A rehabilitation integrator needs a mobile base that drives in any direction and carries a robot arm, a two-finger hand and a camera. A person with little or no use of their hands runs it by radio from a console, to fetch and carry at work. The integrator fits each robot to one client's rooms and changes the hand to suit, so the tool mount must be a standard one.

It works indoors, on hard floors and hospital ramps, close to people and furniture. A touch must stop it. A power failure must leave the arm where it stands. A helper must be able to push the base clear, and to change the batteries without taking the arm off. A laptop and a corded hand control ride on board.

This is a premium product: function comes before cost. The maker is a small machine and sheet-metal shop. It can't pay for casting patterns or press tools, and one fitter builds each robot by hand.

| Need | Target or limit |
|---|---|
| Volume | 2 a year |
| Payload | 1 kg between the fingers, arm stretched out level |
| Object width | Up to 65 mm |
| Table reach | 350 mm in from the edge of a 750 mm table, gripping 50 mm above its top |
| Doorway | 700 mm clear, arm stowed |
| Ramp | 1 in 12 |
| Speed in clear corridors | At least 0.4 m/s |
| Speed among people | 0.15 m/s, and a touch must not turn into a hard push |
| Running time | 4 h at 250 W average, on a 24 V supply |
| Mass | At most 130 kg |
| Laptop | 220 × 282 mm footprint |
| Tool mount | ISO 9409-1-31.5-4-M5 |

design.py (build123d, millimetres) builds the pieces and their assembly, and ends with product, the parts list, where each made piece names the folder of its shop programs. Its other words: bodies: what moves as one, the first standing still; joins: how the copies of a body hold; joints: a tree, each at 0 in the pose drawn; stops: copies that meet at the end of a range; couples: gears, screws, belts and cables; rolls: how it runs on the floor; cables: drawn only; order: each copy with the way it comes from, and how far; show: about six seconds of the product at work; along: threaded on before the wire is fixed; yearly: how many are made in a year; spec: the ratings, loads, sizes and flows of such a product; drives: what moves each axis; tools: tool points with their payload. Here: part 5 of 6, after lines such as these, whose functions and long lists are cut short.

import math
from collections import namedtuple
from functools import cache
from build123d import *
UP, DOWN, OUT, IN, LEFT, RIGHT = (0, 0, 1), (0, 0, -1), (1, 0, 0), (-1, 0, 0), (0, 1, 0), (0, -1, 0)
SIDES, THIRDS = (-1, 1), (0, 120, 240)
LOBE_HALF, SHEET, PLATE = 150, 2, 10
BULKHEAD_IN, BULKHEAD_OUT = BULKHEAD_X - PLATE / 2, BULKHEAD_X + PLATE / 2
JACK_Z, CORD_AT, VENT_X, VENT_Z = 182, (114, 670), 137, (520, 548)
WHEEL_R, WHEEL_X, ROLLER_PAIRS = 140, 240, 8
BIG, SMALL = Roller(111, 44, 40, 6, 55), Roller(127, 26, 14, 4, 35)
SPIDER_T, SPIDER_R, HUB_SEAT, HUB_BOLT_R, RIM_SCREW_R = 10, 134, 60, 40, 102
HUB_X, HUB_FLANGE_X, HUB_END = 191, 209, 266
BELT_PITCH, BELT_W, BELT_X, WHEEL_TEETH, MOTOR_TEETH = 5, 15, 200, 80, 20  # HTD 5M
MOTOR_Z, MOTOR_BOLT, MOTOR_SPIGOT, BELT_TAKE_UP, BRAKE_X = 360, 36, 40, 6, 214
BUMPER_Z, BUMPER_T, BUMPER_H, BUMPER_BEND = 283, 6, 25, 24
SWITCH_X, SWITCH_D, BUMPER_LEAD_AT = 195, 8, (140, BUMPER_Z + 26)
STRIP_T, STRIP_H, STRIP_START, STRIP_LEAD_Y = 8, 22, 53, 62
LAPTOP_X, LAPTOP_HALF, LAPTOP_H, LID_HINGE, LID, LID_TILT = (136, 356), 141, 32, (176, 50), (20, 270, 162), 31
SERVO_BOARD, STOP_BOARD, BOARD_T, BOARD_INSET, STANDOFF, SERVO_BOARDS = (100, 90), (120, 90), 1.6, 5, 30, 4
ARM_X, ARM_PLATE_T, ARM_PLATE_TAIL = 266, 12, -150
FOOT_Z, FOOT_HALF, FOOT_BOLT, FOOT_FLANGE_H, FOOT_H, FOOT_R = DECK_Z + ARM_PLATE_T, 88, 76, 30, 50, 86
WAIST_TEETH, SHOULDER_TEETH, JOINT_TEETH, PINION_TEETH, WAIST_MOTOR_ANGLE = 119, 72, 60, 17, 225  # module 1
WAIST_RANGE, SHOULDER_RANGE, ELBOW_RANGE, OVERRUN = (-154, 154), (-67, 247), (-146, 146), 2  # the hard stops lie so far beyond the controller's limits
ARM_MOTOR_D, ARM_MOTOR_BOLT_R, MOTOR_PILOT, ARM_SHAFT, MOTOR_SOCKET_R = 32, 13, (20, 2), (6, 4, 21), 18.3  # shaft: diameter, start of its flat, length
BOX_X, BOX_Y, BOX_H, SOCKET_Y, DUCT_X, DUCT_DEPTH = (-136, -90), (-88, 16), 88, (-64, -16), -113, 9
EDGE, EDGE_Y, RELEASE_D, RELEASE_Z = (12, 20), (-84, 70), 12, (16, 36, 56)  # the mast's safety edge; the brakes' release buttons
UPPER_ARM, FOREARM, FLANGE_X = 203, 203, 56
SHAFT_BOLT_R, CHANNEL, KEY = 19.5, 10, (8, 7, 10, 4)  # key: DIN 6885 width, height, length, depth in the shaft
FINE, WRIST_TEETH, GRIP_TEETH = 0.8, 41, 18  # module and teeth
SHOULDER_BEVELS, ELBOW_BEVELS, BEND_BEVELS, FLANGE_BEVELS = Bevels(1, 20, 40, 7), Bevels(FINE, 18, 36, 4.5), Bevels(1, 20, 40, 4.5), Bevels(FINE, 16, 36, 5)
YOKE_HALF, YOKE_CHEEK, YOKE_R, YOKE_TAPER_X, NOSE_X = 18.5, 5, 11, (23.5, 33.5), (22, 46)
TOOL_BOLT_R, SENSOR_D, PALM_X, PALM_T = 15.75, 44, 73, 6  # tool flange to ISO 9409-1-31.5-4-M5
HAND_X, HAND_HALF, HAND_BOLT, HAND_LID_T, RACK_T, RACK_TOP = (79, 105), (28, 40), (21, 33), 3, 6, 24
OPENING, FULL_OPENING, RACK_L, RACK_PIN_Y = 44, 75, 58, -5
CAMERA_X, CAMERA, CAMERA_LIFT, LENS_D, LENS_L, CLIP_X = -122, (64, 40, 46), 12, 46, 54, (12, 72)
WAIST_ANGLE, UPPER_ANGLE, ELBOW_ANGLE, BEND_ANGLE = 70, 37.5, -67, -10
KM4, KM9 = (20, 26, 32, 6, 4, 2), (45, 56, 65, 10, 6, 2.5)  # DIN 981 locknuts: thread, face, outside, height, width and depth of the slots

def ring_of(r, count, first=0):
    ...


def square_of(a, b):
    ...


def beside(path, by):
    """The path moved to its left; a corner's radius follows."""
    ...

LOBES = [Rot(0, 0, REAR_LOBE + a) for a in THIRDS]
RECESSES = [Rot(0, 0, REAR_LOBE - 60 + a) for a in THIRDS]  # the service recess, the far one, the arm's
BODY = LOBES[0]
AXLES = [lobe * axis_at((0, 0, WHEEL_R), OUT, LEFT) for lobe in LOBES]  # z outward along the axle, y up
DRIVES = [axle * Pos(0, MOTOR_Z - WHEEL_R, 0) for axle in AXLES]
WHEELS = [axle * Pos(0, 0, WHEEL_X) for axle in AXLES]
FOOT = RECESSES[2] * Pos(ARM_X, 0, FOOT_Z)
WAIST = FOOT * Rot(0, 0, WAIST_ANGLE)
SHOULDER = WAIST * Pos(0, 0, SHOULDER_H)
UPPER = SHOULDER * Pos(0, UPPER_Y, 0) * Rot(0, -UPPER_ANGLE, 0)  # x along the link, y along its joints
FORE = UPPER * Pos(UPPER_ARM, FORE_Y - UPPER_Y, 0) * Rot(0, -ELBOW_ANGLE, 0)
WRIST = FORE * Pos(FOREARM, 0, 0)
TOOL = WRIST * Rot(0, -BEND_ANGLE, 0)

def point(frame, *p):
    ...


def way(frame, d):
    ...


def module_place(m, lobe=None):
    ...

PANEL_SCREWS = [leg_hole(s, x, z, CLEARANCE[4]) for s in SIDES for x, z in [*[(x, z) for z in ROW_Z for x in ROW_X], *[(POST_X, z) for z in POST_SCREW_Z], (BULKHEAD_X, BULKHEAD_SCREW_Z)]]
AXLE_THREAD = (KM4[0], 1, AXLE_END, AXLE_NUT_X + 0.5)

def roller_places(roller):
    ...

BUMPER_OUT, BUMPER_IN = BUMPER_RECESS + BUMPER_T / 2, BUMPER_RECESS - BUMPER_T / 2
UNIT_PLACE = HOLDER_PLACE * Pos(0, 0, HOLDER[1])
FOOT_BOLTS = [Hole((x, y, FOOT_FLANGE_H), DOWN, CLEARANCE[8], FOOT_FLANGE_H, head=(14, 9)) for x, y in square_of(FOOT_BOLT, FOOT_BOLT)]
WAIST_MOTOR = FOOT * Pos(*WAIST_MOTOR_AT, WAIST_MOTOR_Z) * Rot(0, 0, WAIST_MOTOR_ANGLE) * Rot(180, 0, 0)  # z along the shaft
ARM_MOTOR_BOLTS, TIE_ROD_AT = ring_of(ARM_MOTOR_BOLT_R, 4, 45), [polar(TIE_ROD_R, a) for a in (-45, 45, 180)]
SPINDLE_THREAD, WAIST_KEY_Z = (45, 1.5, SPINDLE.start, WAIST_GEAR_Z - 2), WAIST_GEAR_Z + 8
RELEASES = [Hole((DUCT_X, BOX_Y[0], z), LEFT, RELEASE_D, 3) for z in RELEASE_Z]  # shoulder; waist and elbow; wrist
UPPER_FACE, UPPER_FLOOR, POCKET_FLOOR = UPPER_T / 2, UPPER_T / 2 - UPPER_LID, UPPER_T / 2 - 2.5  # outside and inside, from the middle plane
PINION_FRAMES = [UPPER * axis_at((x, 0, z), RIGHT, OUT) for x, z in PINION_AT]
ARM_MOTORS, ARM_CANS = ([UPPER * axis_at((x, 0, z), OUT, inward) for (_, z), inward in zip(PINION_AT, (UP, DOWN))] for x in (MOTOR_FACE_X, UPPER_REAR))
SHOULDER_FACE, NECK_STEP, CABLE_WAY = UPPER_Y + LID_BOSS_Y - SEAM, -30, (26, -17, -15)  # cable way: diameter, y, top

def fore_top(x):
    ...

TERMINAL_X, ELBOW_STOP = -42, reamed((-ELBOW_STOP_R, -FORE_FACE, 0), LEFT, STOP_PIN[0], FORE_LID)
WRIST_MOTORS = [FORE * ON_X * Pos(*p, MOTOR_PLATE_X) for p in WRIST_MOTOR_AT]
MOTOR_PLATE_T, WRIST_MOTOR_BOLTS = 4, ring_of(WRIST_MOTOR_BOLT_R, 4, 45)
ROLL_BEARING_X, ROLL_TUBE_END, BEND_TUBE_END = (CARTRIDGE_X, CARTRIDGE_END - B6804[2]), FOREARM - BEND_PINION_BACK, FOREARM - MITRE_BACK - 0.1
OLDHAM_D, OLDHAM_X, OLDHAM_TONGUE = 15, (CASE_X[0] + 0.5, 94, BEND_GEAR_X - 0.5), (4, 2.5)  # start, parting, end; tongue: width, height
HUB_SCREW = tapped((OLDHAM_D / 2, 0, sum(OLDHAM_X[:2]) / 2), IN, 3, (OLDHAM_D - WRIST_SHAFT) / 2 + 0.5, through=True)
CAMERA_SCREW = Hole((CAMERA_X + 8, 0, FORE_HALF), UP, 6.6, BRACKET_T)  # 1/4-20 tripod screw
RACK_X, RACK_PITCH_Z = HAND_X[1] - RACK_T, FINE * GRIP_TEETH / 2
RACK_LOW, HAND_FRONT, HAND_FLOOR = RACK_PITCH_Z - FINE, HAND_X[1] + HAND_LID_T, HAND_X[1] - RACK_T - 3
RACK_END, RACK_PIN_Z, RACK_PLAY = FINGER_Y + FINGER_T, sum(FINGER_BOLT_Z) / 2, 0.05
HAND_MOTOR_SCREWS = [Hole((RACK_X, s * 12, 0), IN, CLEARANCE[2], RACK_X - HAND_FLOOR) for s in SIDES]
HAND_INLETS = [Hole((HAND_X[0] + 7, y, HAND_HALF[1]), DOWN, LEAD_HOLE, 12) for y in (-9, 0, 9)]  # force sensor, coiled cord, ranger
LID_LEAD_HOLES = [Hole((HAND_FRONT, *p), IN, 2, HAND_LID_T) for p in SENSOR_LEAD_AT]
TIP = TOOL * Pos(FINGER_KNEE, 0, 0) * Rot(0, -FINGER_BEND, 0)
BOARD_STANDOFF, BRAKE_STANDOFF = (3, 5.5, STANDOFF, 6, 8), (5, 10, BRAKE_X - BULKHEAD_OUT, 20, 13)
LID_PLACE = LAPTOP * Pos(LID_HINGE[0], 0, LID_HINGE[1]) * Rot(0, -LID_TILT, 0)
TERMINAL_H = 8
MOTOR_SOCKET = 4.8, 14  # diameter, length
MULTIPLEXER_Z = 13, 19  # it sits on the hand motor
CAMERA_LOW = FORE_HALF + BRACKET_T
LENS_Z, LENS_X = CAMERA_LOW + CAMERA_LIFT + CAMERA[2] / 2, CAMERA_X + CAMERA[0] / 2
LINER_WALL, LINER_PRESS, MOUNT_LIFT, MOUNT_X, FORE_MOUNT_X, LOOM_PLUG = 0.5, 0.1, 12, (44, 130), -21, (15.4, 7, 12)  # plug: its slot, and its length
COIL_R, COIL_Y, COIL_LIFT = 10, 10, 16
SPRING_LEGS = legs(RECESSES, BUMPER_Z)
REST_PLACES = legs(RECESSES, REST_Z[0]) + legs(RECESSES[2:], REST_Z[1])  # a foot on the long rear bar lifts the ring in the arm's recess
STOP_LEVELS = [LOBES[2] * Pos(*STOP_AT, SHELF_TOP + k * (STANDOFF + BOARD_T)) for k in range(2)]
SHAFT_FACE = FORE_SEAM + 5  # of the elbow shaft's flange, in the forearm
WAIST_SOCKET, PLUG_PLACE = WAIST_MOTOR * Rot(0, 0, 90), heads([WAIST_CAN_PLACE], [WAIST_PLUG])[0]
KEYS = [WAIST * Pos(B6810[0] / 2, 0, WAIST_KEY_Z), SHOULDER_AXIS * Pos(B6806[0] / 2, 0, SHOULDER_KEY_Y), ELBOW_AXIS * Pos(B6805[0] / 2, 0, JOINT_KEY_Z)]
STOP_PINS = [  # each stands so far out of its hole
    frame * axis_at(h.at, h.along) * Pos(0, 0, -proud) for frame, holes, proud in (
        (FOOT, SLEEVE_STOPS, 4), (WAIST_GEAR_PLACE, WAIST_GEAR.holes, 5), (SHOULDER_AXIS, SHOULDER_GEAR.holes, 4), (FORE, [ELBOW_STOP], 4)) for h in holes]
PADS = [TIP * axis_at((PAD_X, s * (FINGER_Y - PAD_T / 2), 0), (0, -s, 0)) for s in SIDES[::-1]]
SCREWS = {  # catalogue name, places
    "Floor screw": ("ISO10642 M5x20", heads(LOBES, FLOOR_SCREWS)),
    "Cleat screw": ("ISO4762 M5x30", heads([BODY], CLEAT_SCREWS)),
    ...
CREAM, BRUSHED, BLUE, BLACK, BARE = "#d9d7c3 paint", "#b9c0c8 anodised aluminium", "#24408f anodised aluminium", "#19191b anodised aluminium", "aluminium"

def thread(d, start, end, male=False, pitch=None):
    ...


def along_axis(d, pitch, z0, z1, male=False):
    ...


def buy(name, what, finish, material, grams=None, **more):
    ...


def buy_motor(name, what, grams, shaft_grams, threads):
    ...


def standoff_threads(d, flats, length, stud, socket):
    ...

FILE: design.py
buy("Brake spacer", "hexagon standoff M5x35, male and female, 20 mm stud", "zinc steel", "steel", threads=standoff_threads(*BRAKE_STANDOFF))
buy("Wheel pulley", "timing pulley HTD 5M, 80 teeth, 15 wide, finish bored", "#77613a anodised aluminium", "aluminium", threads=[thread(6, (*p, HUB_FLANGE_X), (*p, HUB_X)) for p in ring_of(HUB_BOLT_R, 4, 45)])
buy("Motor pulley", "timing pulley HTD 5M, 20 teeth, 15 wide, D bore", "steel", "steel")
buy("Belt", "timing belt HTD 700-5M-15", "black rubber", "rubber")
buy("Screen spacer", "spacer tube 4.5x8x27", BARE, "aluminium")
buy_motor("Wheel motor", "DC servo gear motor 24 V 120 W, 20:1, with 500-line encoder", 3100, 85, [thread(5, (*p, BULKHEAD_IN), (*p, BULKHEAD_IN - 17)) for p in square_of(MOTOR_BOLT, MOTOR_BOLT)])
for name, finish, grams in (("Brake", "#1d1d1f paint", 950), ("Brake disc", "steel", 110), ("Brake lever", "zinc steel", 90)):
    buy(name, "spring-applied brake 24 V 20 W, 5 Nm, with hand release", finish, "steel", grams)
for name, bar in (("Rear strip", "rear"), ("Long strip", "front")):
    buy(name, f"self-adhesive four-wire strip switch 24 V, preformed to the {bar} bar", "black rubber", "rubber")
buy("Mast edge", "self-adhesive four-wire safety edge 24 V, 12 x 20, with one mitred corner", "black rubber", "rubber")
buy("Push switch", "plunger switch M8, normally closed, 24 V 1 A, opens at 1 mm of its 4.5", "#5a2a26 plastic", "plastic", threads=along_axis(SWITCH_D, 0.75, 0, -10, male=True))
buy("Switch nut", "panel nut M8x0.75", "nickel", "brass", threads=along_axis(SWITCH_D, 0.75, 0, 2.5))
buy("Wheel amplifier", "PWM servo amplifier 24 V, 12 A peak, with enable input, and a brake output on its own supply", "#2d4f86 paint", "aluminium", 280)
buy("Computer", "STD bus card cage 5 V 4 A: processor, encoder counters, analogue and serial cards", BARE, "aluminium", 1900)
buy("Converter", "DC-DC converter 24 V to 5 V 8 A and 12 V 3 A", BLACK, "aluminium", 380)
buy("Contactor", "two-pole DC contactor 24 V 80 A with mirror contact, drops in 10 ms", "black plastic", "plastic", 300)
buy("Fuse block", "fuse block 24 V, 6 ways, with negative bus", "#8a2a20 plastic", "plastic", 150)
buy("Drive fuses", "blade fuse block 24 V, 3 x 15 A, 4 x 7.5 A and 3 A, with negative bus", "#8a2a20 plastic", "plastic", 70)
buy("Arm terminals", "terminal module with three keyed sockets, 24 V 6 A a way", "green plastic", "plastic", 45)
buy("Brake terminals", "terminal module 24 V 8 A, with nine keyed sockets", "green plastic", "plastic", 45)
buy("Charge fuse", "blade fuse holder 24 V with 10 A fuse and a through terminal", "#8a2a20 plastic", "plastic", 25)
buy("Tilt sensor", "two-axis tilt sensor 5 V, analogue", "black plastic", "plastic", 25)
buy("Radio", "radio modem 12 V 3 W", "grey paint", "aluminium", 320)
buy("Video sender", "video transmitter 12 V 3 W", "grey paint", "aluminium", 240)
buy("Fan", "fan 80 x 25, 12 V 2 W", "black plastic", "plastic", 75)
buy("Fan guard", "wire finger guard for an 80 mm fan", "chrome", "steel")
buy("Standoff", "hexagon standoff M3x30, male and female", "brass", "brass", threads=standoff_threads(*BOARD_STANDOFF))
for name, finish, grams in (("Laptop", "#e8e4d2 plastic", 2700), ("Keyboard", "#2b2a26 plastic", 180), ("Laptop lid", "#e8e4d2 plastic", 800), ("Screen", "#222a28 plastic", 90)):
    buy(name, "laptop computer 12 V with torque hinge", finish, "plastic", grams)
buy("Antenna", "whip antenna with M6 stud", "#e2cfa8 plastic", "plastic", 15, threads=along_axis(6, 1, 0, -8, male=True))
buy("Stop pad", "buffer 18 x 13 with M4 stud", "white plastic", "plastic", threads=along_axis(4, 0.7, 0, -6, male=True))
buy("Small pin", "hardened dowel pin ISO 8734 4x35", "steel", "hardened steel")  # all rollers run greased on their pins
buy("Stop pin", "hardened dowel pin ISO 8734 5x10", "steel", "hardened steel")
buy("Key", "parallel key DIN 6885 B 8x7x10", "steel", "steel")
buy("Axle nut", "slotted locknut KM4, M20x1", "blackened steel", "steel", threads=along_axis(*AXLE_THREAD[:2], 0, KM4[3]))
buy("Waist nut", "slotted locknut KM9, M45x1.5", "blackened steel", "steel", threads=along_axis(*SPINDLE_THREAD[:2], 0, 10))
FEEDBACK = "with spring-applied brake and absolute multi-turn serial encoder"
for name, watts, grams in (("Waist motor", 20, 380), ("Shoulder motor", 35, 460), ("Elbow motor", 20, 380)):
    buy_motor(name, f"DC servo gear motor 32 mm, 24 V {watts} W, 45:1, {FEEDBACK}", grams, 8, [thread(3, (*p, 0), (*p, -7)) for p in ARM_MOTOR_BOLTS])
for name, watts, ratio, grams in (("Roll motor", 30, 109, 215), ("Bend motor", 30, 62, 205), ("Flange motor", 16, 138, 160)):
    buy_motor(name, f"DC servo gear motor 22 mm, 24 V {watts} W, {ratio}:1, {FEEDBACK}", grams, 4, [thread(2, (*p, 0), (*p, -5.5)) for p in WRIST_MOTOR_BOLTS])
buy_motor("Hand motor", "self-locking worm gear motor 24 V 4 W, 150:1, with potentiometer", 48, 2, [thread(2, (HAND_FLOOR, *h.at[1:]), (HAND_FLOOR - 6.5, *h.at[1:])) for h in HAND_MOTOR_SCREWS])
for pair, pinions, gear, gear_bore in (
        (SHOULDER_BEVELS, {"Shoulder bevel pinion": "6 D, hub ground to 12"}, "Shoulder bevel gear", "12 D"), (ELBOW_BEVELS, {"Bevel pinion": "6 D"}, "Bevel gear", "12 D"),
        (BEND_BEVELS, {"Bend bevel pinion": "10 D"}, "Bend bevel gear", "6, with a blind dowel hole"), (FLANGE_BEVELS, {"Input mitre": "4 square", "Output mitre": "5 and 8, with a pin hole"}, "Idler mitre", "8")):
    for name, teeth, bore_d in (*[(pinion, pair.pinion, d) for pinion, d in pinions.items()], (gear, pair.gear, gear_bore)):
        buy(name, f"case-hardened and lapped bevel gear, module {pair.module}, {teeth} teeth, finish bored {bore_d}", "blackened steel", "steel")
buy("Shaft coupling", "rigid shaft coupling, D bores 6 and 6", "steel", "steel")
for name, size in (("Pinion shim", "6x10x0.3"), ("Shoulder shim", "8x11x0.5"), ("Elbow shim", "12x15.8x0.3")):
    buy(name, f"bearing shim {size}, from a graded set", "steel", "steel")
for name, size in (("Shoulder wave washer", "12x16x0.2, split, clings in its bore, 1.0"), ("Elbow wave washer", "8.2x10.8, three nested turns of 0.1, 1.05")):
    buy(name, f"wave washer for ball bearings {size} high when free, 20 N at 0.6", "blackened steel", "spring steel", flexible=True)
buy("Coupling hub", "Oldham coupling hub 15 mm, D bore 5, tapped M3", "steel", "steel", threads=[thread(3, HUB_SCREW.at, (OLDHAM_D / 2 - HUB_SCREW.depth, *HUB_SCREW.at[1:]))])
buy("Wrist coupling", "Oldham coupling hub 15 mm with its disc, bore 4 square", "steel", "steel")
buy("Needle bearing", "drawn-cup needle bearing HK1210, 12 x 16 x 10", "steel", "steel", 5)
buy("Case bush", "sintered bronze bush 5x7x6", "bronze", "bronze")
buy("Fork spacer", "spacer ring 6x8x1.5", "steel", "steel")
buy("Shaft spacer", "spacer tube 6x9x16", "steel", "steel")
buy("Thrust washer", "bronze thrust washer 8x14x0.5", "bronze", "bronze")
buy("Multiplexer", "self-adhesive sensor multiplexer 5 V, 12 analogue inputs to RS-485", "black plastic", "plastic", 3)
buy("Tube bush", "polymer plain bush 5x6x5", "#55534d plastic", "plastic")
buy("Terminal block", "plug-in terminal block, 30 ways in two rows, 2 mm pitch", "green plastic", "plastic")
buy("Force sensor", "six-axis force sensor 5 V, 100 N", BRUSHED, "aluminium", 70, threads=[thread(3, (PALM_X, *p), (PALM_X - 8, *p)) for p in ring_of(TOOL_BOLT_R, 4)])
buy("Ranger", "infrared range sensor 5 V on its foot", "#d8d6d0 paint", "aluminium", 35)
buy("Fingertip", "self-adhesive fingertip cap with optical proximity sensor 5 V", "white plastic", "plastic")
buy("Finger sensor", "self-adhesive optical proximity sensor 5 V", "#eeecd8 plastic", "plastic")
buy("Camera", "CCD video camera 12 V 3 W, C mount", "#1b1a18 paint", "aluminium", 260, threads=[thread(6.35, (*CAMERA_SCREW.at[:2], CAMERA_LOW), (*CAMERA_SCREW.at[:2], CAMERA_LOW + 9), pitch=1.27), thread(25.4, (LENS_X, 0, LENS_Z), (LENS_X - 5, 0, LENS_Z), pitch=0.794)])
buy("Lens", "C-mount lens 12.5 mm", "#1b1a18 paint", "aluminium", 130, threads=along_axis(25.4, 0.794, 0, -4, male=True))
buy("Lens ring", "C-mount lens 12.5 mm", "chrome", "aluminium")
buy("Tripod screw", "button head screw 1/4-20 x 3/8", "steel", "steel", threads=along_axis(6.35, 1.27, 0, -9.5, male=True))
buy("Cord clip", "self-adhesive cord ring 26 mm", "#e6e3d2 plastic", "plastic")
buy("Shoulder liner", "PTFE tube 17 x 18, 60 long", "white plastic", "plastic")
buy("Elbow liner", "PTFE tube 13 x 14, 48 long", "white plastic", "plastic")
buy("Tie mount", "self-adhesive stand-off mount 12 x 12, with its cable tie", "white plastic", "plastic")
buy("Loom plug", "split cable bush 26 mm", "black rubber", "rubber")


# ---------------------------------------------------------------- Bodies, joints and drives

def copies(names, *numbers):
    """Copies of the pieces named, the first of each if no numbers are given."""
    return [f"{name}-{k}" for name in names.split(", ") for k in numbers or [1]]


def share(names, k, count):
    """The k-th run of count copies."""
    return copies(names, *range(k * count + 1, (k + 1) * count + 1))


def all_screws(*names):
    return [copy for name in names for copy in share(name, 0, len(SCREWS[name][1]))]


def join(kind, *pairs):
    return [[*[name if name[-1].isdigit() else name + "-1" for name in pair.split(" + ")], kind] for pair in pairs]


def hinge(name, on, frame, axis, span=None, pose=0, **more):
    """span: the joint's range about its own zero; pose: where it stands."""
    return {"name": name, "type": "hinge", "on": on, "moves": name, "at": point(frame, 0, 0, 0), "axis": way(frame, axis), **({"range": [a - pose for a in span]} if span else {}), **more}


def geared(follows, drive, ratio, between):
    return {"follows": follows, "drive": drive, "ratio": ratio, "between": join("", between)[0][:2]}


def drive(joint, motor, rated, peak, speed, k=1, **more):
    return {"joint": joint, "by": copies(f"{motor}, {motor} shaft", k), "rated": rated, "peak": peak, "speed": speed, **more}


PANELS = "Service panel", "Panel", "Arm panel"
bodies = {
    "base": [],
    "laptop lid": copies("Laptop lid, Screen"),
    "waist": copies("Spindle, Column, Waist gear, Waist nut, Shoulder, Shoulder cap, Shoulder shaft, Shoulder liner, Loom plug, Shaft dowel, Shoulder gear, Shoulder spacer, Shoulder nut") + copies("Key, Waist inner ring, Shoulder inner ring", 1, 2)
    + copies("Stop pin", 3, 4) + all_screws("Shoulder screw", "Column screw"),
    "waist motor": copies("Waist motor shaft, Waist pinion"),
    "shoulder": copies("Upper arm, Upper lid, Shoulder motor, Motor shim, Elbow motor, Shaft block, Lid outer ring, Elbow shim, Shoulder wave washer, Stop pad")
    + copies("Arm can, Lid dowel, Motor block, Block stop, Tie mount, Shaft outer ring, Shoulder outer ring, Joint outer ring", 1, 2)
    + copies("Needle bearing", 2) + share("Pinion outer ring", 0, 3) + share("Tie rod", 0, 6) + copies("Tie nut", *range(4, 10)) + all_screws("Arm motor screw", "Motor block screw", "Block screw", "Upper lid screw"),
    "shoulder pinion": copies("Shoulder pinion, Shoulder bevel gear, Shoulder shim, Pinion inner ring, Lid inner ring"),
    "shoulder motor": copies("Shoulder motor shaft, Shoulder bevel pinion"),
    "elbow pinion": copies("Joint pinion, Bevel gear, Elbow wave washer") + copies("Pinion inner ring", 2, 3),
    "elbow motor": copies("Elbow motor shaft, Shaft coupling, Drive shaft, Bevel pinion, Pinion shim, Shaft spacer") + copies("Shaft inner ring", 1, 2),
    "elbow": copies("Forearm, Fore lid, Terminal block, Motor plate, Gear case, Roll motor, Bend motor, Flange motor, Cartridge, Camera bracket, Camera, Lens, Tripod screw, Long grommet")
    + copies("Joint shaft, Elbow liner, Joint gear, Joint spacer, Joint nut") + copies("Key, Cord tie, Tie mount", 3) + copies("Stop pin", 5) + copies("Joint inner ring, Roll outer ring, Case dowel, Case bush, Lens ring, Cord clip", 1, 2)
    + all_screws("Shaft screw", "Fore lid screw", "Terminal screw", "Wrist motor screw", "Motor plate screw", "Case screw", "Cartridge screw", "Bracket screw"),
    "wrist roll": copies("Roll tube, Roll gear, Fork") + copies("Roll inner ring, Tube outer ring, Fork outer ring", 1, 2),
    "roll motor": copies("Roll motor shaft, Roll pinion, Pinion screw"),
    "bend tube": copies("Bend tube, Bend gear, Bend bevel pinion") + copies("Tube inner ring, Tube bush", 1, 2),
    "bend motor": copies("Bend motor shaft, Bend pinion") + copies("Pinion screw", 2),
    "bend": copies("Yoke, Cross pin, Pin screw, Bend bevel gear, Bevel dowel, Idler sleeve, Thrust washer") + copies("Fork inner ring, Fork spacer, Flange outer ring", 1, 2),
    "idler": copies("Idler mitre"),
    "flange motor": copies("Flange motor shaft, Coupling hub, Coupling screw, Wrist coupling, Flange shaft, Input mitre, Mitre washer, Mitre screw"),
    "flange": copies("Tool flange, Output mitre, Mitre pin, Flange dowel, Force sensor, Palm, Hand body, Hand lid, Hand motor, Multiplexer, Ranger") + copies("Flange inner ring, Rack pin", 1, 2) + share("Small grommet", 1, 3)
    + all_screws("Sensor screw", "Palm screw", "Hand screw", "Hand motor screw", "Ranger screw"),
    "grip": copies("Hand motor shaft, Grip pinion"),
    "left finger": copies("Rack, Left finger, Fingertip, Grip pad, Finger sensor") + copies("Finger screw", 1, 2),
    "right finger": copies("Right finger") + copies("Rack, Fingertip, Grip pad", 2) + copies("Finger screw", 3, 4),
}
RACK_RATE, FINGER_RANGE = math.radians(RACK_PITCH_Z), [-OPENING / 2, (FULL_OPENING - OPENING) / 2]
WRIST_RATIO = WRIST_TEETH / PINION_TEETH
joints = [
    hinge("laptop lid", "base", LID_PLACE, LEFT, (-40, 90), -LID_TILT, holds_by=copies("Laptop lid, Laptop")),
    hinge("waist", "base", WAIST, UP, WAIST_RANGE, WAIST_ANGLE),
    hinge("shoulder", "waist", UPPER, RIGHT, SHOULDER_RANGE, UPPER_ANGLE),
    hinge("elbow", "shoulder", FORE, RIGHT, ELBOW_RANGE, ELBOW_ANGLE),
    hinge("wrist roll", "elbow", WRIST, OUT, (-266, 266)),
    hinge("bend", "wrist roll", WRIST, RIGHT, (-120, 120), BEND_ANGLE),
    hinge("flange", "bend", TOOL * Pos(NOSE_X[1], 0, 0), OUT, (-266, 266)),
    hinge("grip", "flange", TOOL * Pos(RACK_X, 0, 0), OUT, [round(v / RACK_RATE, 1) for v in FINGER_RANGE]),
    *[{"name": name, "type": "slide", "on": "flange", "moves": name, "at": point(TOOL, RACK_X + RACK_T / 2, 0, -s * RACK_PIN_Z), "axis": way(TOOL, (0, s, 0)), "range": FINGER_RANGE} for name, s in (("left finger", 1), ("right finger", -1))],
    hinge("waist motor", "base", WAIST_MOTOR, DOWN),
    hinge("shoulder pinion", "shoulder", PINION_FRAMES[0], UP), hinge("shoulder motor", "shoulder", ARM_MOTORS[0], UP),
    hinge("elbow pinion", "shoulder", PINION_FRAMES[1], UP), hinge("elbow motor", "shoulder", ARM_MOTORS[1], UP),
    hinge("roll motor", "elbow", WRIST_MOTORS[0], UP), hinge("bend motor", "elbow", WRIST_MOTORS[1], UP), hinge("flange motor", "elbow", WRIST_MOTORS[2], UP),
    hinge("bend tube", "wrist roll", FORE * Pos(ROLL_TUBE_END, 0, 0), OUT), hinge("idler", "bend", WRIST * Pos(0, -10, 0), LEFT),
]
couples = [
    geared("waist motor", "waist", -WAIST_TEETH / PINION_TEETH, "Waist pinion + Waist gear"),
    geared("shoulder pinion", "shoulder", SHOULDER_TEETH / PINION_TEETH, "Shoulder pinion + Shoulder gear"),
    geared("shoulder motor", "shoulder pinion", SHOULDER_BEVELS.gear / SHOULDER_BEVELS.pinion, "Shoulder bevel pinion + Shoulder bevel gear"),
    geared("elbow pinion", "elbow", -JOINT_TEETH / PINION_TEETH, "Joint pinion + Joint gear"),
    geared("elbow motor", "elbow pinion", ELBOW_BEVELS.gear / ELBOW_BEVELS.pinion, "Bevel pinion + Bevel gear"),
    geared("roll motor", "wrist roll", -WRIST_RATIO, "Roll pinion + Roll gear"),
    geared("bend tube", "bend", -BEND_BEVELS.gear / BEND_BEVELS.pinion, "Bend bevel pinion + Bend bevel gear"),
    geared("bend motor", "bend tube", -WRIST_RATIO, "Bend pinion + Bend gear"),
    geared("idler", "flange", FLANGE_BEVELS.pinion / FLANGE_BEVELS.gear, "Idler mitre + Output mitre"),
    geared("flange motor", "idler", -FLANGE_BEVELS.gear / FLANGE_BEVELS.pinion, "Input mitre + Idler mitre"),
    geared("left finger", "grip", RACK_RATE, "Rack + Grip pinion"),
    geared("right finger", "grip", RACK_RATE, "Rack-2 + Grip pinion"),
]
# Motor torque x ratio x efficiency: waist 0.041 x 315 x 0.78, shoulder 0.071 x 381 x 0.75, elbow 0.041 x 318 x 0.75, wheels 0.4 x 80 x 0.5,
# roll 0.032 x 263 x 0.68, bend 0.032 x 299 x 0.6, flange 0.0146 x 138 x 0.62.
# With the arm level and the payload between the pads, the shoulder holds 16.9 N m, the elbow 7.1, and the bend or the roll 2.8.
# The mitres couple the bend into the flange at 36:16. So the flange's 1.2 N m adds 2.7 to the bend's 2.8, and to hold the hand still while it bends at
# 180 deg/s the flange's drive turns 405 deg/s: 9,300 of its motor's 10,400 rpm. The roll and bend motors give 9,000 rpm, or 205 and 180 deg/s.
# The hand's 0.5 N m is 35 N on each rack, and about 20 N on each rubber pad after friction: 28 N of hold.
drives = [
    drive("waist", "Waist motor", 10, 20, 90, brake=True), drive("shoulder", "Shoulder motor", 20, 40, 75, brake=True), drive("elbow", "Elbow motor", 9.5, 19, 90, brake=True),
    drive("wrist roll", "Roll motor", 5.5, 8, 180, brake=True), drive("bend", "Bend motor", 5.5, 8, 180, brake=True, **{"with": "wrist roll"}),
    drive("flange", "Flange motor", 1.2, 2.4, 180, brake=True, **{"with": "bend"}),
    drive("grip", "Hand motor", 0.5, 0.8, 160),
]
# Rings whose load turns have their interference; in the upper arm their other rings slide, so that nothing is pressed through balls.
joins = [
    *join("press", "Spindle + Column", "Shoulder cap + Shoulder", "Motor plug + Waist can", "Grommet + Service panel", "Grommet-2 + Deck", "Grommet-3 + Deck"),
    *join("press", *[f"Small grommet-{k} + {wall}" for k, wall in enumerate([*PANELS, *["Hand body"] * len(HAND_INLETS)], 1)], "Small grommet-7 + Arm panel", "Long grommet + Forearm", "Long grommet-2 + Unit case"),
    # A flat, a square or a pin carries the torque, and retaining compound takes up the play.
    *join("glue", "Waist pinion + Waist motor shaft", "Shoulder bevel pinion + Shoulder motor shaft", "Shaft coupling + Elbow motor shaft", "Grip pinion + Hand motor shaft"),
    *join("glue", "Roll pinion + Roll motor shaft", "Bend pinion + Bend motor shaft", "Coupling hub + Flange motor shaft", "Bend bevel pinion + Bend tube"),
    *join("glue", "Shoulder bevel gear + Shoulder pinion", "Bevel gear + Joint pinion", "Bevel pinion + Drive shaft", "Shaft coupling + Drive shaft"),
    *join("glue", "Wrist coupling + Flange shaft", "Output mitre + Tool flange"), *join("press", "Mitre pin + Tool flange", "Mitre pin + Output mitre"),
    *join("glue", "Tube outer ring + Roll tube", "Tube outer ring-2 + Roll tube"),  # too thin to be pressed
    # The front bearings come in on the roll tube and the tool flange, so their outer rings slide and take retaining compound.
    *join("press", "Roll outer ring + Cartridge", "Flange outer ring + Yoke"), *join("glue", "Roll outer ring-2 + Cartridge", "Flange outer ring-2 + Yoke"),
    *join("glue", "Shaft outer ring + Shaft block", "Shaft outer ring-2 + Shaft block", "Elbow shim + Upper lid"),  # the shim, once chosen, so that it stays in the lid
    *join("press", "Shaft inner ring + Drive shaft", "Shaft inner ring-2 + Drive shaft", "Shoulder wave washer + Upper arm", "Needle bearing + Foot", "Needle bearing-2 + Motor block", "Joint outer ring + Upper arm"),
    *join("press", "Pinion inner ring + Shoulder pinion", "Lid outer ring + Upper lid", "Pinion outer ring-2 + Upper arm", "Pinion inner ring-3 + Joint pinion"),
    *join("press", *[f"Stop pin-{k} + {holder}" for k, holder in enumerate(("Sleeve", "Sleeve", "Waist gear", "Shoulder gear", "Fore lid"), 1)], "Shaft dowel + Shoulder shaft"),
    *join("press", "Roll gear + Roll tube", "Fork + Roll tube", "Bend gear + Bend tube", "Cross pin + Yoke", "Bevel dowel + Yoke", "Flange dowel + Tool flange"),
    *[j for k in (1, 2) for j in join(
        "press", f"Waist outer ring-{k} + Sleeve", f"Waist inner ring-{k} + Spindle", f"Shoulder outer ring-{k} + Upper lid", f"Roll inner ring-{k} + Roll tube",
        f"Tube inner ring-{k} + Bend tube", f"Fork outer ring-{k} + Fork", f"Flange inner ring-{k} + Tool flange", f"Tube bush-{k} + Bend tube",
        f"Case bush-{k} + Gear case", f"Case dowel-{k} + Gear case", f"Foot dowel-{k} + Arm plate", f"Lid dowel-{k} + Upper arm", f"Block stop-{k} + Upper arm", f"Rack pin-{k} + Hand body", f"Holder pin-{k} + Holder")],
    *[[nut, name, "press"] for k, name in enumerate(("Long cover-1", "Short cover-1", "Short cover-2")) for nut in share("Clinch nut", k, 4)],
    *join("glue", "Fingertip + Left finger", "Fingertip-2 + Right finger", "Finger sensor + Left finger", "Cord clip + Forearm", "Cord clip-2 + Forearm", "Magnet + Unit lid", "Magnet-2 + Unit lid"),
    *join("glue", "Grip pad + Left finger", "Grip pad-2 + Right finger", "Multiplexer + Hand motor", "Strap pad + Battery strap"),
    *join("glue", "Rear strip + Rear bumper", "Long strip + Front bumper", "Long strip-2 + Front bumper-2", "Mast edge + Mast", "Mast edge + Arm plate"),
    *join("press", "Shoulder liner + Shoulder shaft", "Elbow liner + Joint shaft", "Loom plug + Shoulder"), *join("glue", "Tie mount + Upper arm", "Tie mount-2 + Upper arm", "Tie mount-3 + Joint shaft"),
    *join("clamp", "Fuse boot + Battery fuse", "Pole boot + Pole lug", "Link boot + Link bar"),
    *join("magnet", "Magnet + Holder", "Magnet-2 + Holder"), *join("rests", "Laptop + Tray"),
]
ROLLERS = [(name, k, place) for name, roller in (("Big", BIG), ("Small", SMALL)) for k, place in enumerate(roller_places(roller), 1)]
for k in range(3):
    n = k + 1
    bodies[f"wheel {n}"] = copies("Hub, Hub cap, Wheel pulley, Inner spider, Outer spider", n) + share("Wheel outer ring", k, 2) + share("Hub screw", k, 4) + share("Rim screw, Big pin, Small pin", k, ROLLER_PAIRS)
    bodies[f"wheel motor {n}"] = copies("Wheel motor shaft, Motor pulley, Brake disc", n)
    joints += [hinge(f"wheel {n}", "base", WHEELS[k], UP), hinge(f"wheel motor {n}", "base", DRIVES[k] * Pos(0, 0, BELT_X), UP)]
    couples.append({"follows": f"wheel motor {n}", "drive": f"wheel {n}", "between": copies("Motor pulley, Wheel pulley", n), "belt": f"Belt-{n}"})
    drives.append(drive(f"wheel {n}", "Wheel motor", 15, 30, 210, n, brake=True))
    joins += join("press", f"Small grommet-{n + 7} + Wheel screen-{n}", f"Hub cap-{n} + Hub-{n}", *[f"{ring} + Hub-{n}" for ring in share("Wheel outer ring", k, 2)])
    joins += join("glue", f"Motor pulley-{n} + Wheel motor shaft-{n}", f"Brake disc-{n} + Wheel motor shaft-{n}")
for name, k, place in ROLLERS:
    bodies[f"{name.lower()} roller {k}"] = copies(f"{name} core, {name} tyre", k)
    joints.append(hinge(f"{name.lower()} roller {k}", f"wheel {(k - 1) // ROLLER_PAIRS + 1}", place, UP))
    joins.append([*copies(f"{name} tyre, {name} core", k), "glue"])


# ---------------------------------------------------------------- Order of assembly

def put(what, frame=Location(), side=UP, travel=60, **more):
    return {"put": copies(what) if isinstance(what, str) and what[0] != "@" else [what] if isinstance(what, str) else what, "from": way(frame, side), "travel": travel, **more}


def built(name, steps, frame, side, travel):
    """Steps that build a group aside, and the one that puts it in."""
    return [{"group": name, "steps": steps}, put("@" + name, frame, side, travel)]


def screw_in(name, *numbers):
    """One step for each way that these screws come from."""
    size, places = SCREWS[name]
    ways = {}
    for k in numbers or range(1, len(places) + 1):
        ways.setdefault(tuple(round(v, 4) + 0 for v in way(places[k - 1], UP)), []).append(f"{name}-{k}")
    return [put(group, side=side, travel=float(size.split("x")[1]) + 1) for side, group in ways.items()]


def run_of(k, count):
    return range(k * count + 1, (k + 1) * count + 1)


def bearing(name, k, frame, side, travel=30):
    return put(copies(f"{name} inner ring, {name} outer ring", k), frame, side, travel)


def tie(k):
    return {"put": copies("Cord tie", k), "in_place": "tied"}


def moved(what, frame, *path):
    """Its path runs from its place outward."""
    return {"put": what, "path": [way(frame, move) for move in path]}


def key_in(k, away):
    return moved(copies("Key", k), KEYS[k - 1], (KEY[3] + 0.5, 0, 0), (0, 0, away))


def pinned_gear(name, k, frame, side):
    """A gear that takes its stop pin on the bench."""
    return built(name.lower(), [put(name), put(copies("Stop pin", k), STOP_PINS[k - 1], DOWN, 15)], frame, side, 60)


def drive_unit(k):
    n, axle = k + 1, AXLES[k]
    rollers = [step for name, i, place in ROLLERS if (i - 1) // ROLLER_PAIRS == k for step in built(f"{name} roller {i}", [put(copies(f"{name} {part}", i), place, UP, 70) for part in ("core", "tyre", "pin")], axle, UP, 60)]
    wheel = [
        put(copies("Hub", n)), bearing("Wheel", 2 * k + 1, axle, DOWN), put(copies("Axle spacer", n), axle), bearing("Wheel", 2 * k + 2, axle, UP),
        put(copies("Wheel pulley", n), axle, DOWN), put(copies("Inner spider", n), axle), *rollers, put(copies("Outer spider", n), axle),
        *screw_in("Hub screw", *run_of(k, 4)), *screw_in("Rim screw", *run_of(k, ROLLER_PAIRS)),
    ]
    return built(f"drive unit {n}", [
        put([f"Door bulkhead-{k}" if k else "Bulkhead-1"]), put(copies("Stub axle", n), axle), *screw_in("Axle screw", *run_of(k, 4)),
        put(copies("Wheel motor, Wheel motor shaft", n), axle, DOWN, 90), put(share("Brake spacer", k, 4), axle), put(copies("Motor pulley", n), axle),
        put(copies("Nip guard", n), axle), *screw_in("Guard screw", *run_of(k, 2)), put(share("Screen spacer", k, 4), axle),
        *built(f"screen {n}", [put(copies("Wheel screen", n)), put([f"Small grommet-{n + 7}"], axle, UP, 10)], axle, UP, 60), *screw_in("Screen screw", *run_of(k, 4)),
        {"put": copies("Belt", n), "in_place": "wound"},  # an endless belt, hung on slack and tensioned by sliding the motor
        *built(f"wheel {n}", wheel, axle, UP, 100), put(copies("Axle nut", n), axle), put(copies("Hub cap", n), axle),
        put(copies("Brake, Brake disc, Brake lever", n), axle), *screw_in("Brake screw", *run_of(k, 4)),
    ], LOBES[k], OUT, 250)


def cover(k):
    name, lobe = f"Short cover-{k}" if k else "Long cover-1", LOBES[k]
    steps = [put([name]), put(share("Clinch nut", 2 * k, 2), travel=10), put(share("Clinch nut", 2 * k + 1, 2), side=DOWN, travel=10)]
    if k:
        steps += [put(copies("Lamp", k) + share("Status light", k - 1, 4), lobe, OUT, 25), put(copies("Lamp nut", k), lobe, IN, 20)]
    else:
        steps += [put(share("Battery light", 0, 4), lobe, OUT, 15), put("Stop button", lobe, RIGHT), put(copies("Stop button", 2) + copies("Isolator"), lobe, LEFT), put("Panel nut", lobe, LEFT), put(copies("Panel nut", 2, 3), lobe, RIGHT)]
    steps.append(put(share("Light nut", k, 4), lobe, IN, 12))
    return [*built(f"cover {k + 1}", steps, lobe, OUT, 200), {"put": share("Low cover screw", k, 2), "path": [[0, 0, -18], way(lobe, (200, 0, 0))]}]


def rests(*numbers):
    """A pair of the bumper's rests, each screwed on from behind its sheet."""
    return [step for n in numbers for step in (put(copies("Bumper rest", n), REST_PLACES[n - 1], UP, 20), *screw_in("Rest screw", *run_of(n - 1, 2)))]


def panel(k):
    recess, (left, right) = RECESSES[k], SPRING_LEGS[2 * k:2 * k + 2]
    steps = [put(PANELS[k]), put(copies("Push switch", k + 1), right, UP, 25), put(copies("Switch nut", k + 1), right, DOWN, 25), put(copies("Small grommet", k + 1), right, UP, 10)]
    steps += [put(copies("Bumper spring", k + 1), recess, OUT), put(share("Spring clamp", k, 2), travel=30), *screw_in("Spring screw", *run_of(k, 4)), *rests(*run_of((0, 1, 3)[k], 2))]
    if k == 0:
        steps += [put("Holder", right), *screw_in("Holder screw"), put(copies("Holder pin", 1, 2), right, UP, 10)]
        steps += [put("Grommet", right, UP, 10), tie(1), put("Charging socket", left, UP, 20), put("Socket nut", left, DOWN, 15)]
    if k == 2:
        steps += [put(["Small grommet-7"], right, UP, 10), put(["Stop button-3"], left, UP, 40), put(["Panel nut-7"], left, DOWN, 40)]
    numbers = [n for n in run_of(k, len(PANEL_SCREWS)) if n <= len(SCREWS["Panel screw"][1])]
    return [*built(f"panel {k + 1}", steps, recess, OUT, 200), *screw_in("Panel screw", *numbers)]


def motor_unit(k, name, before, after, forward):
    """A motor on its block: laid into the gear room, then slid back through the rear wall."""
    steps = [put(copies("Motor block", k + 1)), *before, put(f"{name}, {name} shaft", UPPER, IN, 30), *screw_in("Arm motor screw", *run_of(k, 4)), *after]
    return [{"group": name.lower(), "steps": steps}, moved(["@" + name.lower()], UPPER, (forward, 0, 0), (0, -60, 0)), *screw_in("Motor block screw", *run_of(k, 4))]


electronics = [
    put("Shelf"), put(share("Post", 0, 6)), *screw_in("Post screw"),
    put(share("Wheel amplifier", 0, 3) + copies("Contactor", 1, 2) + copies("Computer, Converter, Fuse block, Drive fuses, Arm terminals, Brake terminals, Charge fuse, Tilt sensor, Radio, Video sender, Fan"), travel=350),
    put("Fan guard", travel=350),
    *screw_in("Module screw"), *screw_in("Fan screw"),
]
boards = [step for k in range(SERVO_BOARDS + 1) for step in (put(share("Standoff", k, 4)), put([f"Servo board-{k + 1}" if k < SERVO_BOARDS else "Stop board-1"]))] + screw_in("Board screw")

waist = [
    put("Foot"), put("Needle bearing", side=DOWN), *built("sleeve", [put("Sleeve"), put(copies("Stop pin", 1, 2), side=DOWN, travel=15)], FOOT, DOWN, 110), *screw_in("Sleeve screw"),
    bearing("Waist", 1, FOOT, DOWN, 50), bearing("Waist", 2, FOOT, UP), put("Waist motor, Waist motor shaft"), *screw_in("Waist motor screw"), put("Waist pinion", side=DOWN),
    *built("column", [put("Spindle"), put("Column", travel=30)], FOOT, UP, 120), key_in(1, -50), *pinned_gear("Waist gear", 3, FOOT, DOWN), put("Waist nut", side=DOWN),
    put(share("Waist tie rod", 0, 3), travel=120), put("Waist can", travel=115), put(share("Tie nut", 0, 3)), put("Motor plug", PLUG_PLACE, UP, 20), *screw_in("Earth screw", 1, 2),
]
yoke = [  # the front bearing is pressed on the tool flange first; the journal then goes into the rear one, whose inner ring stands on the anvil
    put("Yoke"), bearing("Flange", 1, TOOL, IN, 40), *built("tool flange", [put("Tool flange"), bearing("Flange", 2, TOOL, IN, 45)], TOOL, OUT, 60),
    put("Output mitre", TOOL, IN), put("Mitre pin", TOOL, UP, 20), put("Bend bevel gear", TOOL, IN),
    put("Bevel dowel", TOOL, LEFT, 12), *built("idler", [put("Idler sleeve"), put("Idler mitre", TOOL, RIGHT, 15), put("Thrust washer", TOOL, RIGHT, 10)], TOOL, IN, 60), put("Flange dowel", TOOL, OUT, 15),
]
wrist = [  # the front bearing is pressed on the roll tube first; the tube then goes into the rear one, whose inner ring stands on the anvil
    put("Cartridge"), bearing("Roll", 1, FORE, IN),
    *built("roll tube", [put("Roll tube"), bearing("Roll", 2, FORE, IN, 45), bearing("Tube", 1, FORE, IN), bearing("Tube", 2, FORE, OUT), put("Fork", FORE, OUT)], FORE, OUT, 70), put("Roll gear", FORE, IN, 20),
    *built("bend tube", [put("Bend tube"), put("Tube bush", FORE, IN, 15), put(["Tube bush-2"], FORE, OUT, 15), put("Bend bevel pinion", FORE, OUT, 20)], FORE, OUT, 140), put("Bend gear", FORE, IN, 25),
    *built("flange shaft", [put("Flange shaft"), put("Input mitre", FORE, OUT, 20), put("Mitre washer", FORE, OUT, 10), *screw_in("Mitre screw")], FORE, OUT, 150), put("Wrist coupling", FORE, IN, 20), *built("yoke", yoke, FORE, OUT, 60),
    *[step for k, side in ((1, LEFT), (2, RIGHT)) for step in (put(copies("Fork spacer", k), FORE, side, 15), bearing("Fork", k, FORE, side))], put("Cross pin", FORE, LEFT), *screw_in("Pin screw"),
]
gear_case = [put("Gear case"), put(copies("Case bush, Case dowel", 1, 2), FORE, IN, 45)]
wrist_motors = [
    put("Motor plate"), *[put(f"{name} motor, {name} motor shaft", FORE, IN, 30) for name in ("Roll", "Bend", "Flange")], *screw_in("Wrist motor screw"),
    put("Roll pinion, Bend pinion", FORE, OUT, 30), *screw_in("Pinion screw"), put("Coupling hub", FORE, OUT), *screw_in("Coupling screw"), *built("gear case", gear_case, FORE, OUT, 60), *screw_in("Motor plate screw"),
]
fore_lid = [
    put("Fore lid"), put("Joint shaft", FORE, LEFT, 70), *screw_in("Shaft screw"), put(["Stop pin-5"], FORE, RIGHT, 15), put("Elbow liner", FORE, LEFT),
    put("Terminal block", FORE, LEFT), *screw_in("Terminal screw"), put(["Tie mount-3"], FORE, LEFT),
]
forearm = [  # the gear case's screws are tightened with a setting plug in the cartridge's bore
    put("Forearm"), put("Long grommet", FORE, UP, 12), tie(3), *built("wrist motors", wrist_motors, FORE, RIGHT, 60), *screw_in("Case screw"),
    *built("wrist", wrist, FORE, OUT, 80), *screw_in("Cartridge screw"), *built("fore lid", fore_lid, FORE, RIGHT, 40), *screw_in("Fore lid screw"),
]
upper_lid = [put("Upper lid"), bearing("Shoulder", 1, UPPER, RIGHT), put("Shoulder spacer", UPPER, LEFT), bearing("Shoulder", 2, UPPER, LEFT), bearing("Lid", 1, UPPER, LEFT), put("Elbow shim", UPPER, LEFT)]
shoulder = [
    put("Shoulder"), put("Loom plug", side=DOWN, travel=20),
    *built("shoulder shaft", [put("Shoulder shaft"), put("Shaft dowel", UPPER, RIGHT, 15), put("Shoulder liner", UPPER, RIGHT, 70)], UPPER, LEFT, 60), *screw_in("Shoulder screw"),
    *built("upper lid", upper_lid, UPPER, LEFT, 70), key_in(2, 50), *pinned_gear("Shoulder gear", 4, UPPER, LEFT), put("Shoulder nut", UPPER, LEFT),
]
drive_shaft = [
    put("Drive shaft"), put("Bevel pinion", UPPER, OUT, 20), put("Pinion shim", UPPER, IN, 150), bearing("Shaft", 1, UPPER, IN, 150),
    put("Shaft spacer", UPPER, IN, 150), bearing("Shaft", 2, UPPER, IN, 120), put("Shaft block", UPPER, IN, 150), put("Shaft coupling", UPPER, IN, 20),
]
upper_arm = [  # the lid closes on sliding fits only; the shims are chosen with the bevels dry and the lid on, by the backlash at each joint, before they are bonded
    put("Upper arm"), bearing("Joint", 1, UPPER, RIGHT, 60), bearing("Pinion", 2, UPPER, RIGHT, 60), put(copies("Lid dowel, Block stop", 1, 2) + copies("Shoulder wave washer"), UPPER, RIGHT, 60),
    *built("forearm", forearm, UPPER, LEFT, 70), key_in(3, 50), put("Joint gear", UPPER, RIGHT), put("Joint spacer", UPPER, RIGHT), bearing("Joint", 2, UPPER, RIGHT), put("Joint nut", UPPER, RIGHT),
    *motor_unit(0, "Shoulder motor", [put(["Needle bearing-2"], UPPER, OUT, 15), put("Motor shim", UPPER, IN, 10)], [put("Shoulder bevel pinion", UPPER, OUT, 25)], 80), *motor_unit(1, "Elbow motor", [], [], 66),
    {"group": "drive shaft", "steps": drive_shaft}, moved(["@drive shaft"], UPPER, (13, 0, 0), (0, -60, 0)), *screw_in("Block screw"), put(copies("Tie mount", 1, 2), UPPER, RIGHT),
    *built("shoulder pinion", [put("Shoulder pinion"), put("Shoulder bevel gear", UPPER, LEFT, 45), bearing("Pinion", 1, UPPER, LEFT), put("Shoulder shim", UPPER, RIGHT, 10)], UPPER, RIGHT, 60),
    *built("elbow pinion", [put("Joint pinion"), put("Bevel gear", UPPER, RIGHT, 25), bearing("Pinion", 3, UPPER, RIGHT), put("Elbow wave washer", UPPER, LEFT, 10)], UPPER, RIGHT, 60),
    *built("shoulder", shoulder, UPPER, RIGHT, 70), *screw_in("Upper lid screw"), put("Shoulder cap", UPPER, RIGHT, 20),
    put(share("Tie rod", 0, 6), UPPER, IN, 90), put(copies("Arm can", 1, 2), UPPER, IN, 90), put(copies("Tie nut", *range(4, 10)), UPPER, IN, 15), put("Stop pad", UPPER, DOWN, 15),
]
arm = [*waist, *built("upper arm", upper_arm, FOOT, UP, 60), *screw_in("Column screw")]  # its leads hang from the foot, and are laid in the open duct as it is set down
hand = [
    put("Hand body"), put(share("Small grommet", 1, 3), TOOL, UP, 10), *built("hand motor", [put("Hand motor, Hand motor shaft"), put("Multiplexer", TOOL, UP, 10)], TOOL, IN, 35), *screw_in("Hand motor screw"),
    put(copies("Grip pinion") + copies("Rack pin", 1, 2), TOOL, OUT, 15),
    put(copies("Rack", 1, 2), TOOL, OUT, 15), put("Hand lid", TOOL, OUT, 15),
]
camera = [put("Camera bracket"), put("Camera", FORE, UP, 20), put("Tripod screw", FORE, DOWN, 15)]
hand_unit = [
    put("Unit case"), put(["Long grommet-2"], UNIT_PLACE, RIGHT, 12), tie(2), put("Joystick", UNIT_PLACE, UP, 30), put(["Panel nut-4"], UNIT_PLACE, DOWN, 30),
    *built("unit lid", [put("Unit lid"), put(copies("Magnet", 1, 2), UNIT_PLACE, UP, 10)], UNIT_PLACE, DOWN, 20), *screw_in("Unit screw"),
]
junction_box = [
    put("Junction box"), put(copies("Connector", 1, 2)), put(copies("Panel nut", 5, 6), side=DOWN, travel=100),
    put(share("Release button", 0, 3), FOOT, RIGHT, 20), *[moved(copies("Release nut", k), FOOT, (0, 12, 0), (0, 0, -80)) for k in (3, 2, 1)],
]
battery_bay = [
    put("Floor plate"), put(copies("Strap rod", 1, 2)), *[put(share(name, k, 2), travel=250) for name, k in (("Strap nut", 0), ("Rod hose", 0), ("Strap nut", 1))],
    *built("strap", [put("Battery strap"), put("Strap pad", side=DOWN, travel=10)], BODY, UP, 40), put(share("Strap nut", 2, 2)),
]
batteries = [
    *[put(copies("Battery", k), BODY, IN, 420) for k in (1, 2)], put("Battery cleat"), *screw_in("Cleat screw"),
    put("Link bar"), *screw_in("Pole screw", 1, 2), put("Link boot"),
    *[moved(copies(name), BODY, (0, 0, lift), (-35, 60, 0), (0, 0, 160)) for name, lift in (("Battery fuse", 14), ("Fuse lug", 3), ("Fuse bush", 14), ("Fuse screw", 26), ("Fuse boot", 31))],
    *[moved([name], BODY, (0, 0, lift), (-35, -60, 0), (0, 0, 160)) for name, lift in (("Pole lug-1", 14), ("Pole screw-3", 24), ("Pole boot-1", 22))],
]
order = [
    *battery_bay, *[step for k in range(3) for step in drive_unit(k)], *screw_in("Floor screw"), *batteries,
    *built("shelf", electronics[:3], BODY, UP, 60), *screw_in("Shelf screw"), *electronics[3:], *boards,
    *built("deck", [put("Deck"), put(copies("Grommet", 2, 3), travel=10), put(share("Rail", 0, 6), side=DOWN)], BODY, UP, 60), *screw_in("Deck screw"),
    *built("arm plate", [put("Arm plate"), put(copies("Foot dowel", 1, 2))], FOOT, UP, 60), *screw_in("Plate screw"), *screw_in("Tail screw"),
    *built("door", [put("Battery door"), *rests(5, 6)], RECESSES[2], OUT, 200), *screw_in("Door screw"), *[step for k in range(3) for step in panel(k)], *[step for k in range(3) for step in cover(k)], *screw_in("Top cover screw"),
    put("Rear bumper", BODY, OUT, 250), *[put(copies("Front bumper", k), LOBES[k], OUT, 200) for k in (1, 2)],
    *[step for k, recess in enumerate(RECESSES) for step in (put(copies("Splice", k + 1), recess, OUT), put(copies("Splice", k + 4), travel=30), put(copies("Bumper stop", k + 1), travel=30), *screw_in("Splice screw", *run_of(k, 4)))],
    put("Rear strip", BODY, OUT, 250), *[put(copies("Long strip", k), LOBES[k], OUT, 200) for k in (1, 2)],
    *built("arm", arm, FOOT, UP, 60), *[moved(copies("Foot bolt", k), FOOT, (0, 0, 45), (0, 3 * h.at[1], 0)) for k, h in enumerate(FOOT_BOLTS[:3], 1)], put("Antenna"),
    {"group": "junction box", "steps": junction_box},
    moved(["@junction box"], FOOT, (0, 0, 20), (-150, 0, 0)), *screw_in("Box screw"),
    *built("mast", [put("Mast strip"), put("Mast", FOOT, RIGHT), *screw_in("Mast screw", 1, 2), *screw_in("Earth screw", 3)], FOOT, OUT, 60), *screw_in("Mast screw", 3, 4), *screw_in("Mast bolt"), put("Mast edge", FOOT, OUT),
    put("Force sensor", TOOL, OUT), *screw_in("Sensor screw"), put("Palm", TOOL, OUT), *screw_in("Palm screw"), *built("hand", hand, TOOL, OUT, 40), *screw_in("Hand screw"),
    put("Left finger, Right finger", TOOL, OUT, 30), *screw_in("Finger screw"), put(copies("Fingertip", 1, 2), TIP, OUT, 30), *[put(copies("Grip pad", k), pad, UP, 10) for k, pad in enumerate(PADS, 1)],
    put("Finger sensor", TOOL, LEFT, 15), put("Ranger", TOOL, UP, 30), *screw_in("Ranger screw"),
    *built("camera", camera, FORE, IN, 70), *screw_in("Bracket screw"), put(copies("Lens") + copies("Lens ring", 1, 2), FORE, OUT, 20), put(copies("Cord clip", 1, 2), FORE, UP, 20),
    put("Tray"), *screw_in("Tray screw"), put("Laptop, Keyboard, Laptop lid, Screen"), *built("hand unit", hand_unit, UNIT_PLACE, UP, 40),
]


# ---------------------------------------------------------------- Cables

BEND_RADIUS, COIL_PITCH, COIL_D = 3.3, 8, 3  # in diameters; the coiled cords' pitch and thickness
RED, DARK, GREY, PALE = "#a02018 rubber", "black rubber", "#77787a rubber", "#e6e3d2 plastic"


def on(body, frame, *points):
    return [(body, (frame * Pos(*p)).position) for p in points]


def fixed(frame, *points):
    return on("base", frame, *points)


def run(d, stations):
    """Straight runs from station to station, joined by bends."""
    through = [(*stations[0], stations[1][1] - stations[0][1])]
    for k, ((_, a), (body, b), (_, c)) in enumerate(zip(stations, stations[1:], stations[2:])):
        back, ahead = (b - a).normalized(), (c - b).normalized()
        room = min((b - through[-1][1]).length * 0.98, (c - b).length * (0.98 if k == len(stations) - 3 else 0.5))
        lead_in = min(BEND_RADIUS * d * math.tan(math.radians(max(back.get_angle(ahead), 40) / 2)), room)
        through += [(body, b - back * lead_in, back), (body, b + ahead * lead_in, ahead)]
    return through + [(*stations[-1], stations[-1][1] - stations[-2][1])]


def draped(stations):
    """A free cable that sweeps through its stations."""
    points = [p for _, p in stations]
    return [(body, p, (c - p).normalized() + (p - a).normalized() if 0 < k < len(points) - 1 else c - a) for k, ((body, p), a, c) in enumerate(zip(stations, points[:1] + points, points[1:] + points[-1:]))]


def coiled(stations):
    """A spiral cord about a line through the stations."""
    spine = Edge.make_spline([p for _, p in stations])
    count, side, loops = 4 * round(spine.length / COIL_PITCH), (spine % 0).cross(Vector(1, 1, 1)), []
    for k in range(count + 1):
        middle, ahead = spine @ (k / count), spine % (k / count)
        side = ahead.cross(side).normalized()
        loops.append((stations[0][0], middle + side * COIL_R, ahead.cross(side) * (2 * math.pi * COIL_R) + ahead * COIL_PITCH))
    return loops


def cable(d, finish, *stretches):
    return {"d": d, "finish": finish, "through": [[body, [round(v, 2) for v in p], [round(v, 4) for v in heading.normalized()]] for stretch in stretches for body, p, heading in stretch]}


def rising(stations, z):
    """The stations, and on up to the height at which the lead crosses the body."""
    last = stations[-1][1]
    return stations + [("base", Vector(last.X, last.Y, z))] * (abs(last.Z - z) > 1)


def terminal(m, y, lobe=None):
    return fixed(module_place(m, lobe), (10 - m.length / 2, y, m.height + TERMINAL_H))


def board_edge(level, y, out=30):
    return fixed(level, (6 - SERVO_BOARD[0] / 2, y, 6), (6 - SERVO_BOARD[0] / 2 - out, y, 6))


def lead(d, finish, a, b, z):
    """From a to b, across the electronics bay at the height z."""
    return cable(d, finish, run(d, rising(a, z) + rising(b, z)[::-1]))


def through_cover(lobe, x, y, z):
    return fixed(lobe, (x, y, z), (150, y, z))


def stop_lead(hole, behind, shift=0):
    x, y, z = hole.at
    return fixed(BODY, (x + shift, y - math.copysign(behind, y), z), (x + shift, math.copysign(60 + shift, y), z), (150, math.copysign(60 + shift, y), z))


# Through the arm's joints the leads have no jacket: they are loose PTFE cores of 1 mm, so a joint's turn only lays them in a long spiral.
# At the elbow's 146 degrees the outermost core, 4 mm from the axis, asks 0.8 mm more length, which the free bends at both ends give.
LOOM_D, LOOM_PITCH, MOTOR_LEAD_D, LEAD_BESIDE = 3, 3.6, 4, 5.6
DUCT_Z, DUCT_DOWN_X, CHANNEL_Y, MOUNT_Y = -4.7, DUCT_X + 2, 3.7 - POCKET_FLOOR, UPPER_FLOOR - MOUNT_LIFT
UPPER_WAY = [(0, -30), (0, MOUNT_Y), (56, MOUNT_Y), (72, -14), (102, -14), (118, MOUNT_Y), (142, MOUNT_Y), (168, CHANNEL_Y), (UPPER_ARM, CHANNEL_Y), (UPPER_ARM, 1)]  # a service loop between the two ties
FORE_WAY = [(0, -30), (0, -17), (-15, SHAFT_FACE + MOUNT_LIFT), (TERMINAL_X + 6, SHAFT_FACE + MOUNT_LIFT)]


def up_the_column(a, b=0):
    """From under the deck along the duct, up the waist and into the shoulder's shaft; a and b: its place in the bundle, across the bends and in their plane."""
    return [
        *fixed(FOOT, (DUCT_DOWN_X + b, a, -70), (DUCT_DOWN_X + b, a, DUCT_Z - b), (b, a, DUCT_Z - b), (b, a, 50)),
        *on("waist", WAIST, (a, -b, 125), (a, CABLE_WAY[1] - b, 230)), *on("waist", SHOULDER, (a, CABLE_WAY[1] - b, b), (a, 8, b)),
    ]


def to_forearm(a, b):
    return up_the_column(a, b) + [station for body, frame, path in (("shoulder", UPPER, UPPER_WAY), ("elbow", FORE, FORE_WAY)) for station in on(body, frame, *[(x, y, -a) for x, y in beside(path, -b)])]


def to_motor(k, length):
    """Out of the shoulder's shaft, back between the motors, and through the rear wall's notch into the can."""
    z = SIDES[k] * LEAD_BESIDE
    return up_the_column(-z) + on("shoulder", UPPER, (-2.7, -30, z), (-2.7, 0, z)) + on("shoulder", ARM_MOTORS[k], (MOTOR_SOCKET_R, 0, -30), (MOTOR_SOCKET_R, 0, MOTOR_SOCKET[1] - length))


def bumper_lead(k):
    """From the top of the strip's end, in a slack bow over the spring, and in at the grommet."""
    (x, z), face = BUMPER_LEAD_AT, BUMPER_OUT + STRIP_T / 2
    return [
        *fixed(RECESSES[k], (face, STRIP_LEAD_Y, BUMPER_Z + STRIP_H / 2), (face, STRIP_LEAD_Y, z), (268, 7, z)),
        *fixed(LOBES[k], (x, -LOBE_HALF, z), (x, -112, z), (13, -30, 304)),
    ]


def push_lead(k):
    """From the push switch through the bulkhead's window, and under the wheel's motor."""
    return fixed(LOBES[k], (SWITCH_X, 22 - LOBE_HALF, BUMPER_Z), (SWITCH_X, -104, BUMPER_Z), (SWITCH_X, -96, 318), (140, -96, 318), (70, -52, 298), (10, -24, 298))


def release_lead(k):
    x, y, z = RELEASES[k].at
    down = DUCT_X - 4.1 - 2.2 * k
    return fixed(FOOT, (x, y + 12, z), (x, y + 17, z), (x + 7, y + 26, z), (x + 7, -10, z), (down, 0, z), (down, 0, -40))


def plug(at, shift=0):
    return fixed(STOP_LEVELS[1], (at[0], at[1] + shift, 6))


def into_hand(k):
    x, y, z = HAND_INLETS[k].at
    return run(COIL_D, on("flange", TOOL, (x, y, z), (x, y, MULTIPLEXER_Z[1])))


def out_of_hand(k, *inside):
    return run(1.5, on("flange", TOOL, *inside, LID_LEAD_HOLES[k].at))


EDGE_WAY = fixed(FOOT, (FOOT_HALF + 8, EDGE_Y[1] - EDGE[0], -ARM_PLATE_T - 24), (FOOT_HALF + 8, 36, -ARM_PLATE_T - 24), (70, 30, -ARM_PLATE_T - 2), (0, 30, -ARM_PLATE_T - 2))
ARM_CHANNELS = [(1, 1), (1, 2), (2, 2), (3, 1), (3, 2), (4, 1)]  # servo board and plug: shoulder, hand, elbow, roll, bend, flange
FOREARM_COIL = on("elbow", FORE, (-30, 24, 62), (CLIP_X[0], COIL_Y, fore_top(CLIP_X[0]) + COIL_LIFT), (42, COIL_Y, fore_top(42) + COIL_LIFT), (CLIP_X[1], COIL_Y, fore_top(CLIP_X[1]) + COIL_LIFT), (122, 16, 50), (158, 42, 40), (162, 46, -5), (148, 48, -44))
CORD_LOOP = on("elbow", FORE, (128, 66, -40), (140, 62, -10), (134, 48, 8), (117, 42, -14), (108, 37, -50), (118, 38, -74))
WRIST_COIL = on("elbow", FORE, (142, 43, -88), (172, 46, -83), (213, 46, -49), (243, 46, -2))
UNIT_COIL = fixed(BODY, *[(x, -LOBE_HALF - lift, z) for x, lift, z in ((CORD_AT[0], 22, 645), (108, 26, 560), (112, 32, 482), (146, 42, 440), (184, 46, 475), (196, 48, 550))])
CAMERA_LOOP = [
    *on("elbow", FORE, (CAMERA_X - CAMERA[0] / 2 - 22, 0, LENS_Z), (-196, 0, LENS_Z - 5), (-215, 0, 53), (-190, 0, 16), (-158, 4, -6)),
    *on("waist", WAIST * Pos(0, 0, -FOOT_Z), (25, 28, 1255), (80, 22, 1190), (104, 24, 1105), (140, 30, 1055), (185, 30, 1003), (225, 30, 930), (198, 30, 882), (135, 0, 878)),
    *fixed(FOOT, (58, 50, 112), (56, -20, 110), (10, -74, 110), (-46, -100, 118), (-80, -98, 150), (-106, -76, 156), (DUCT_X, SOCKET_Y[0], BOX_H + 42)),
]
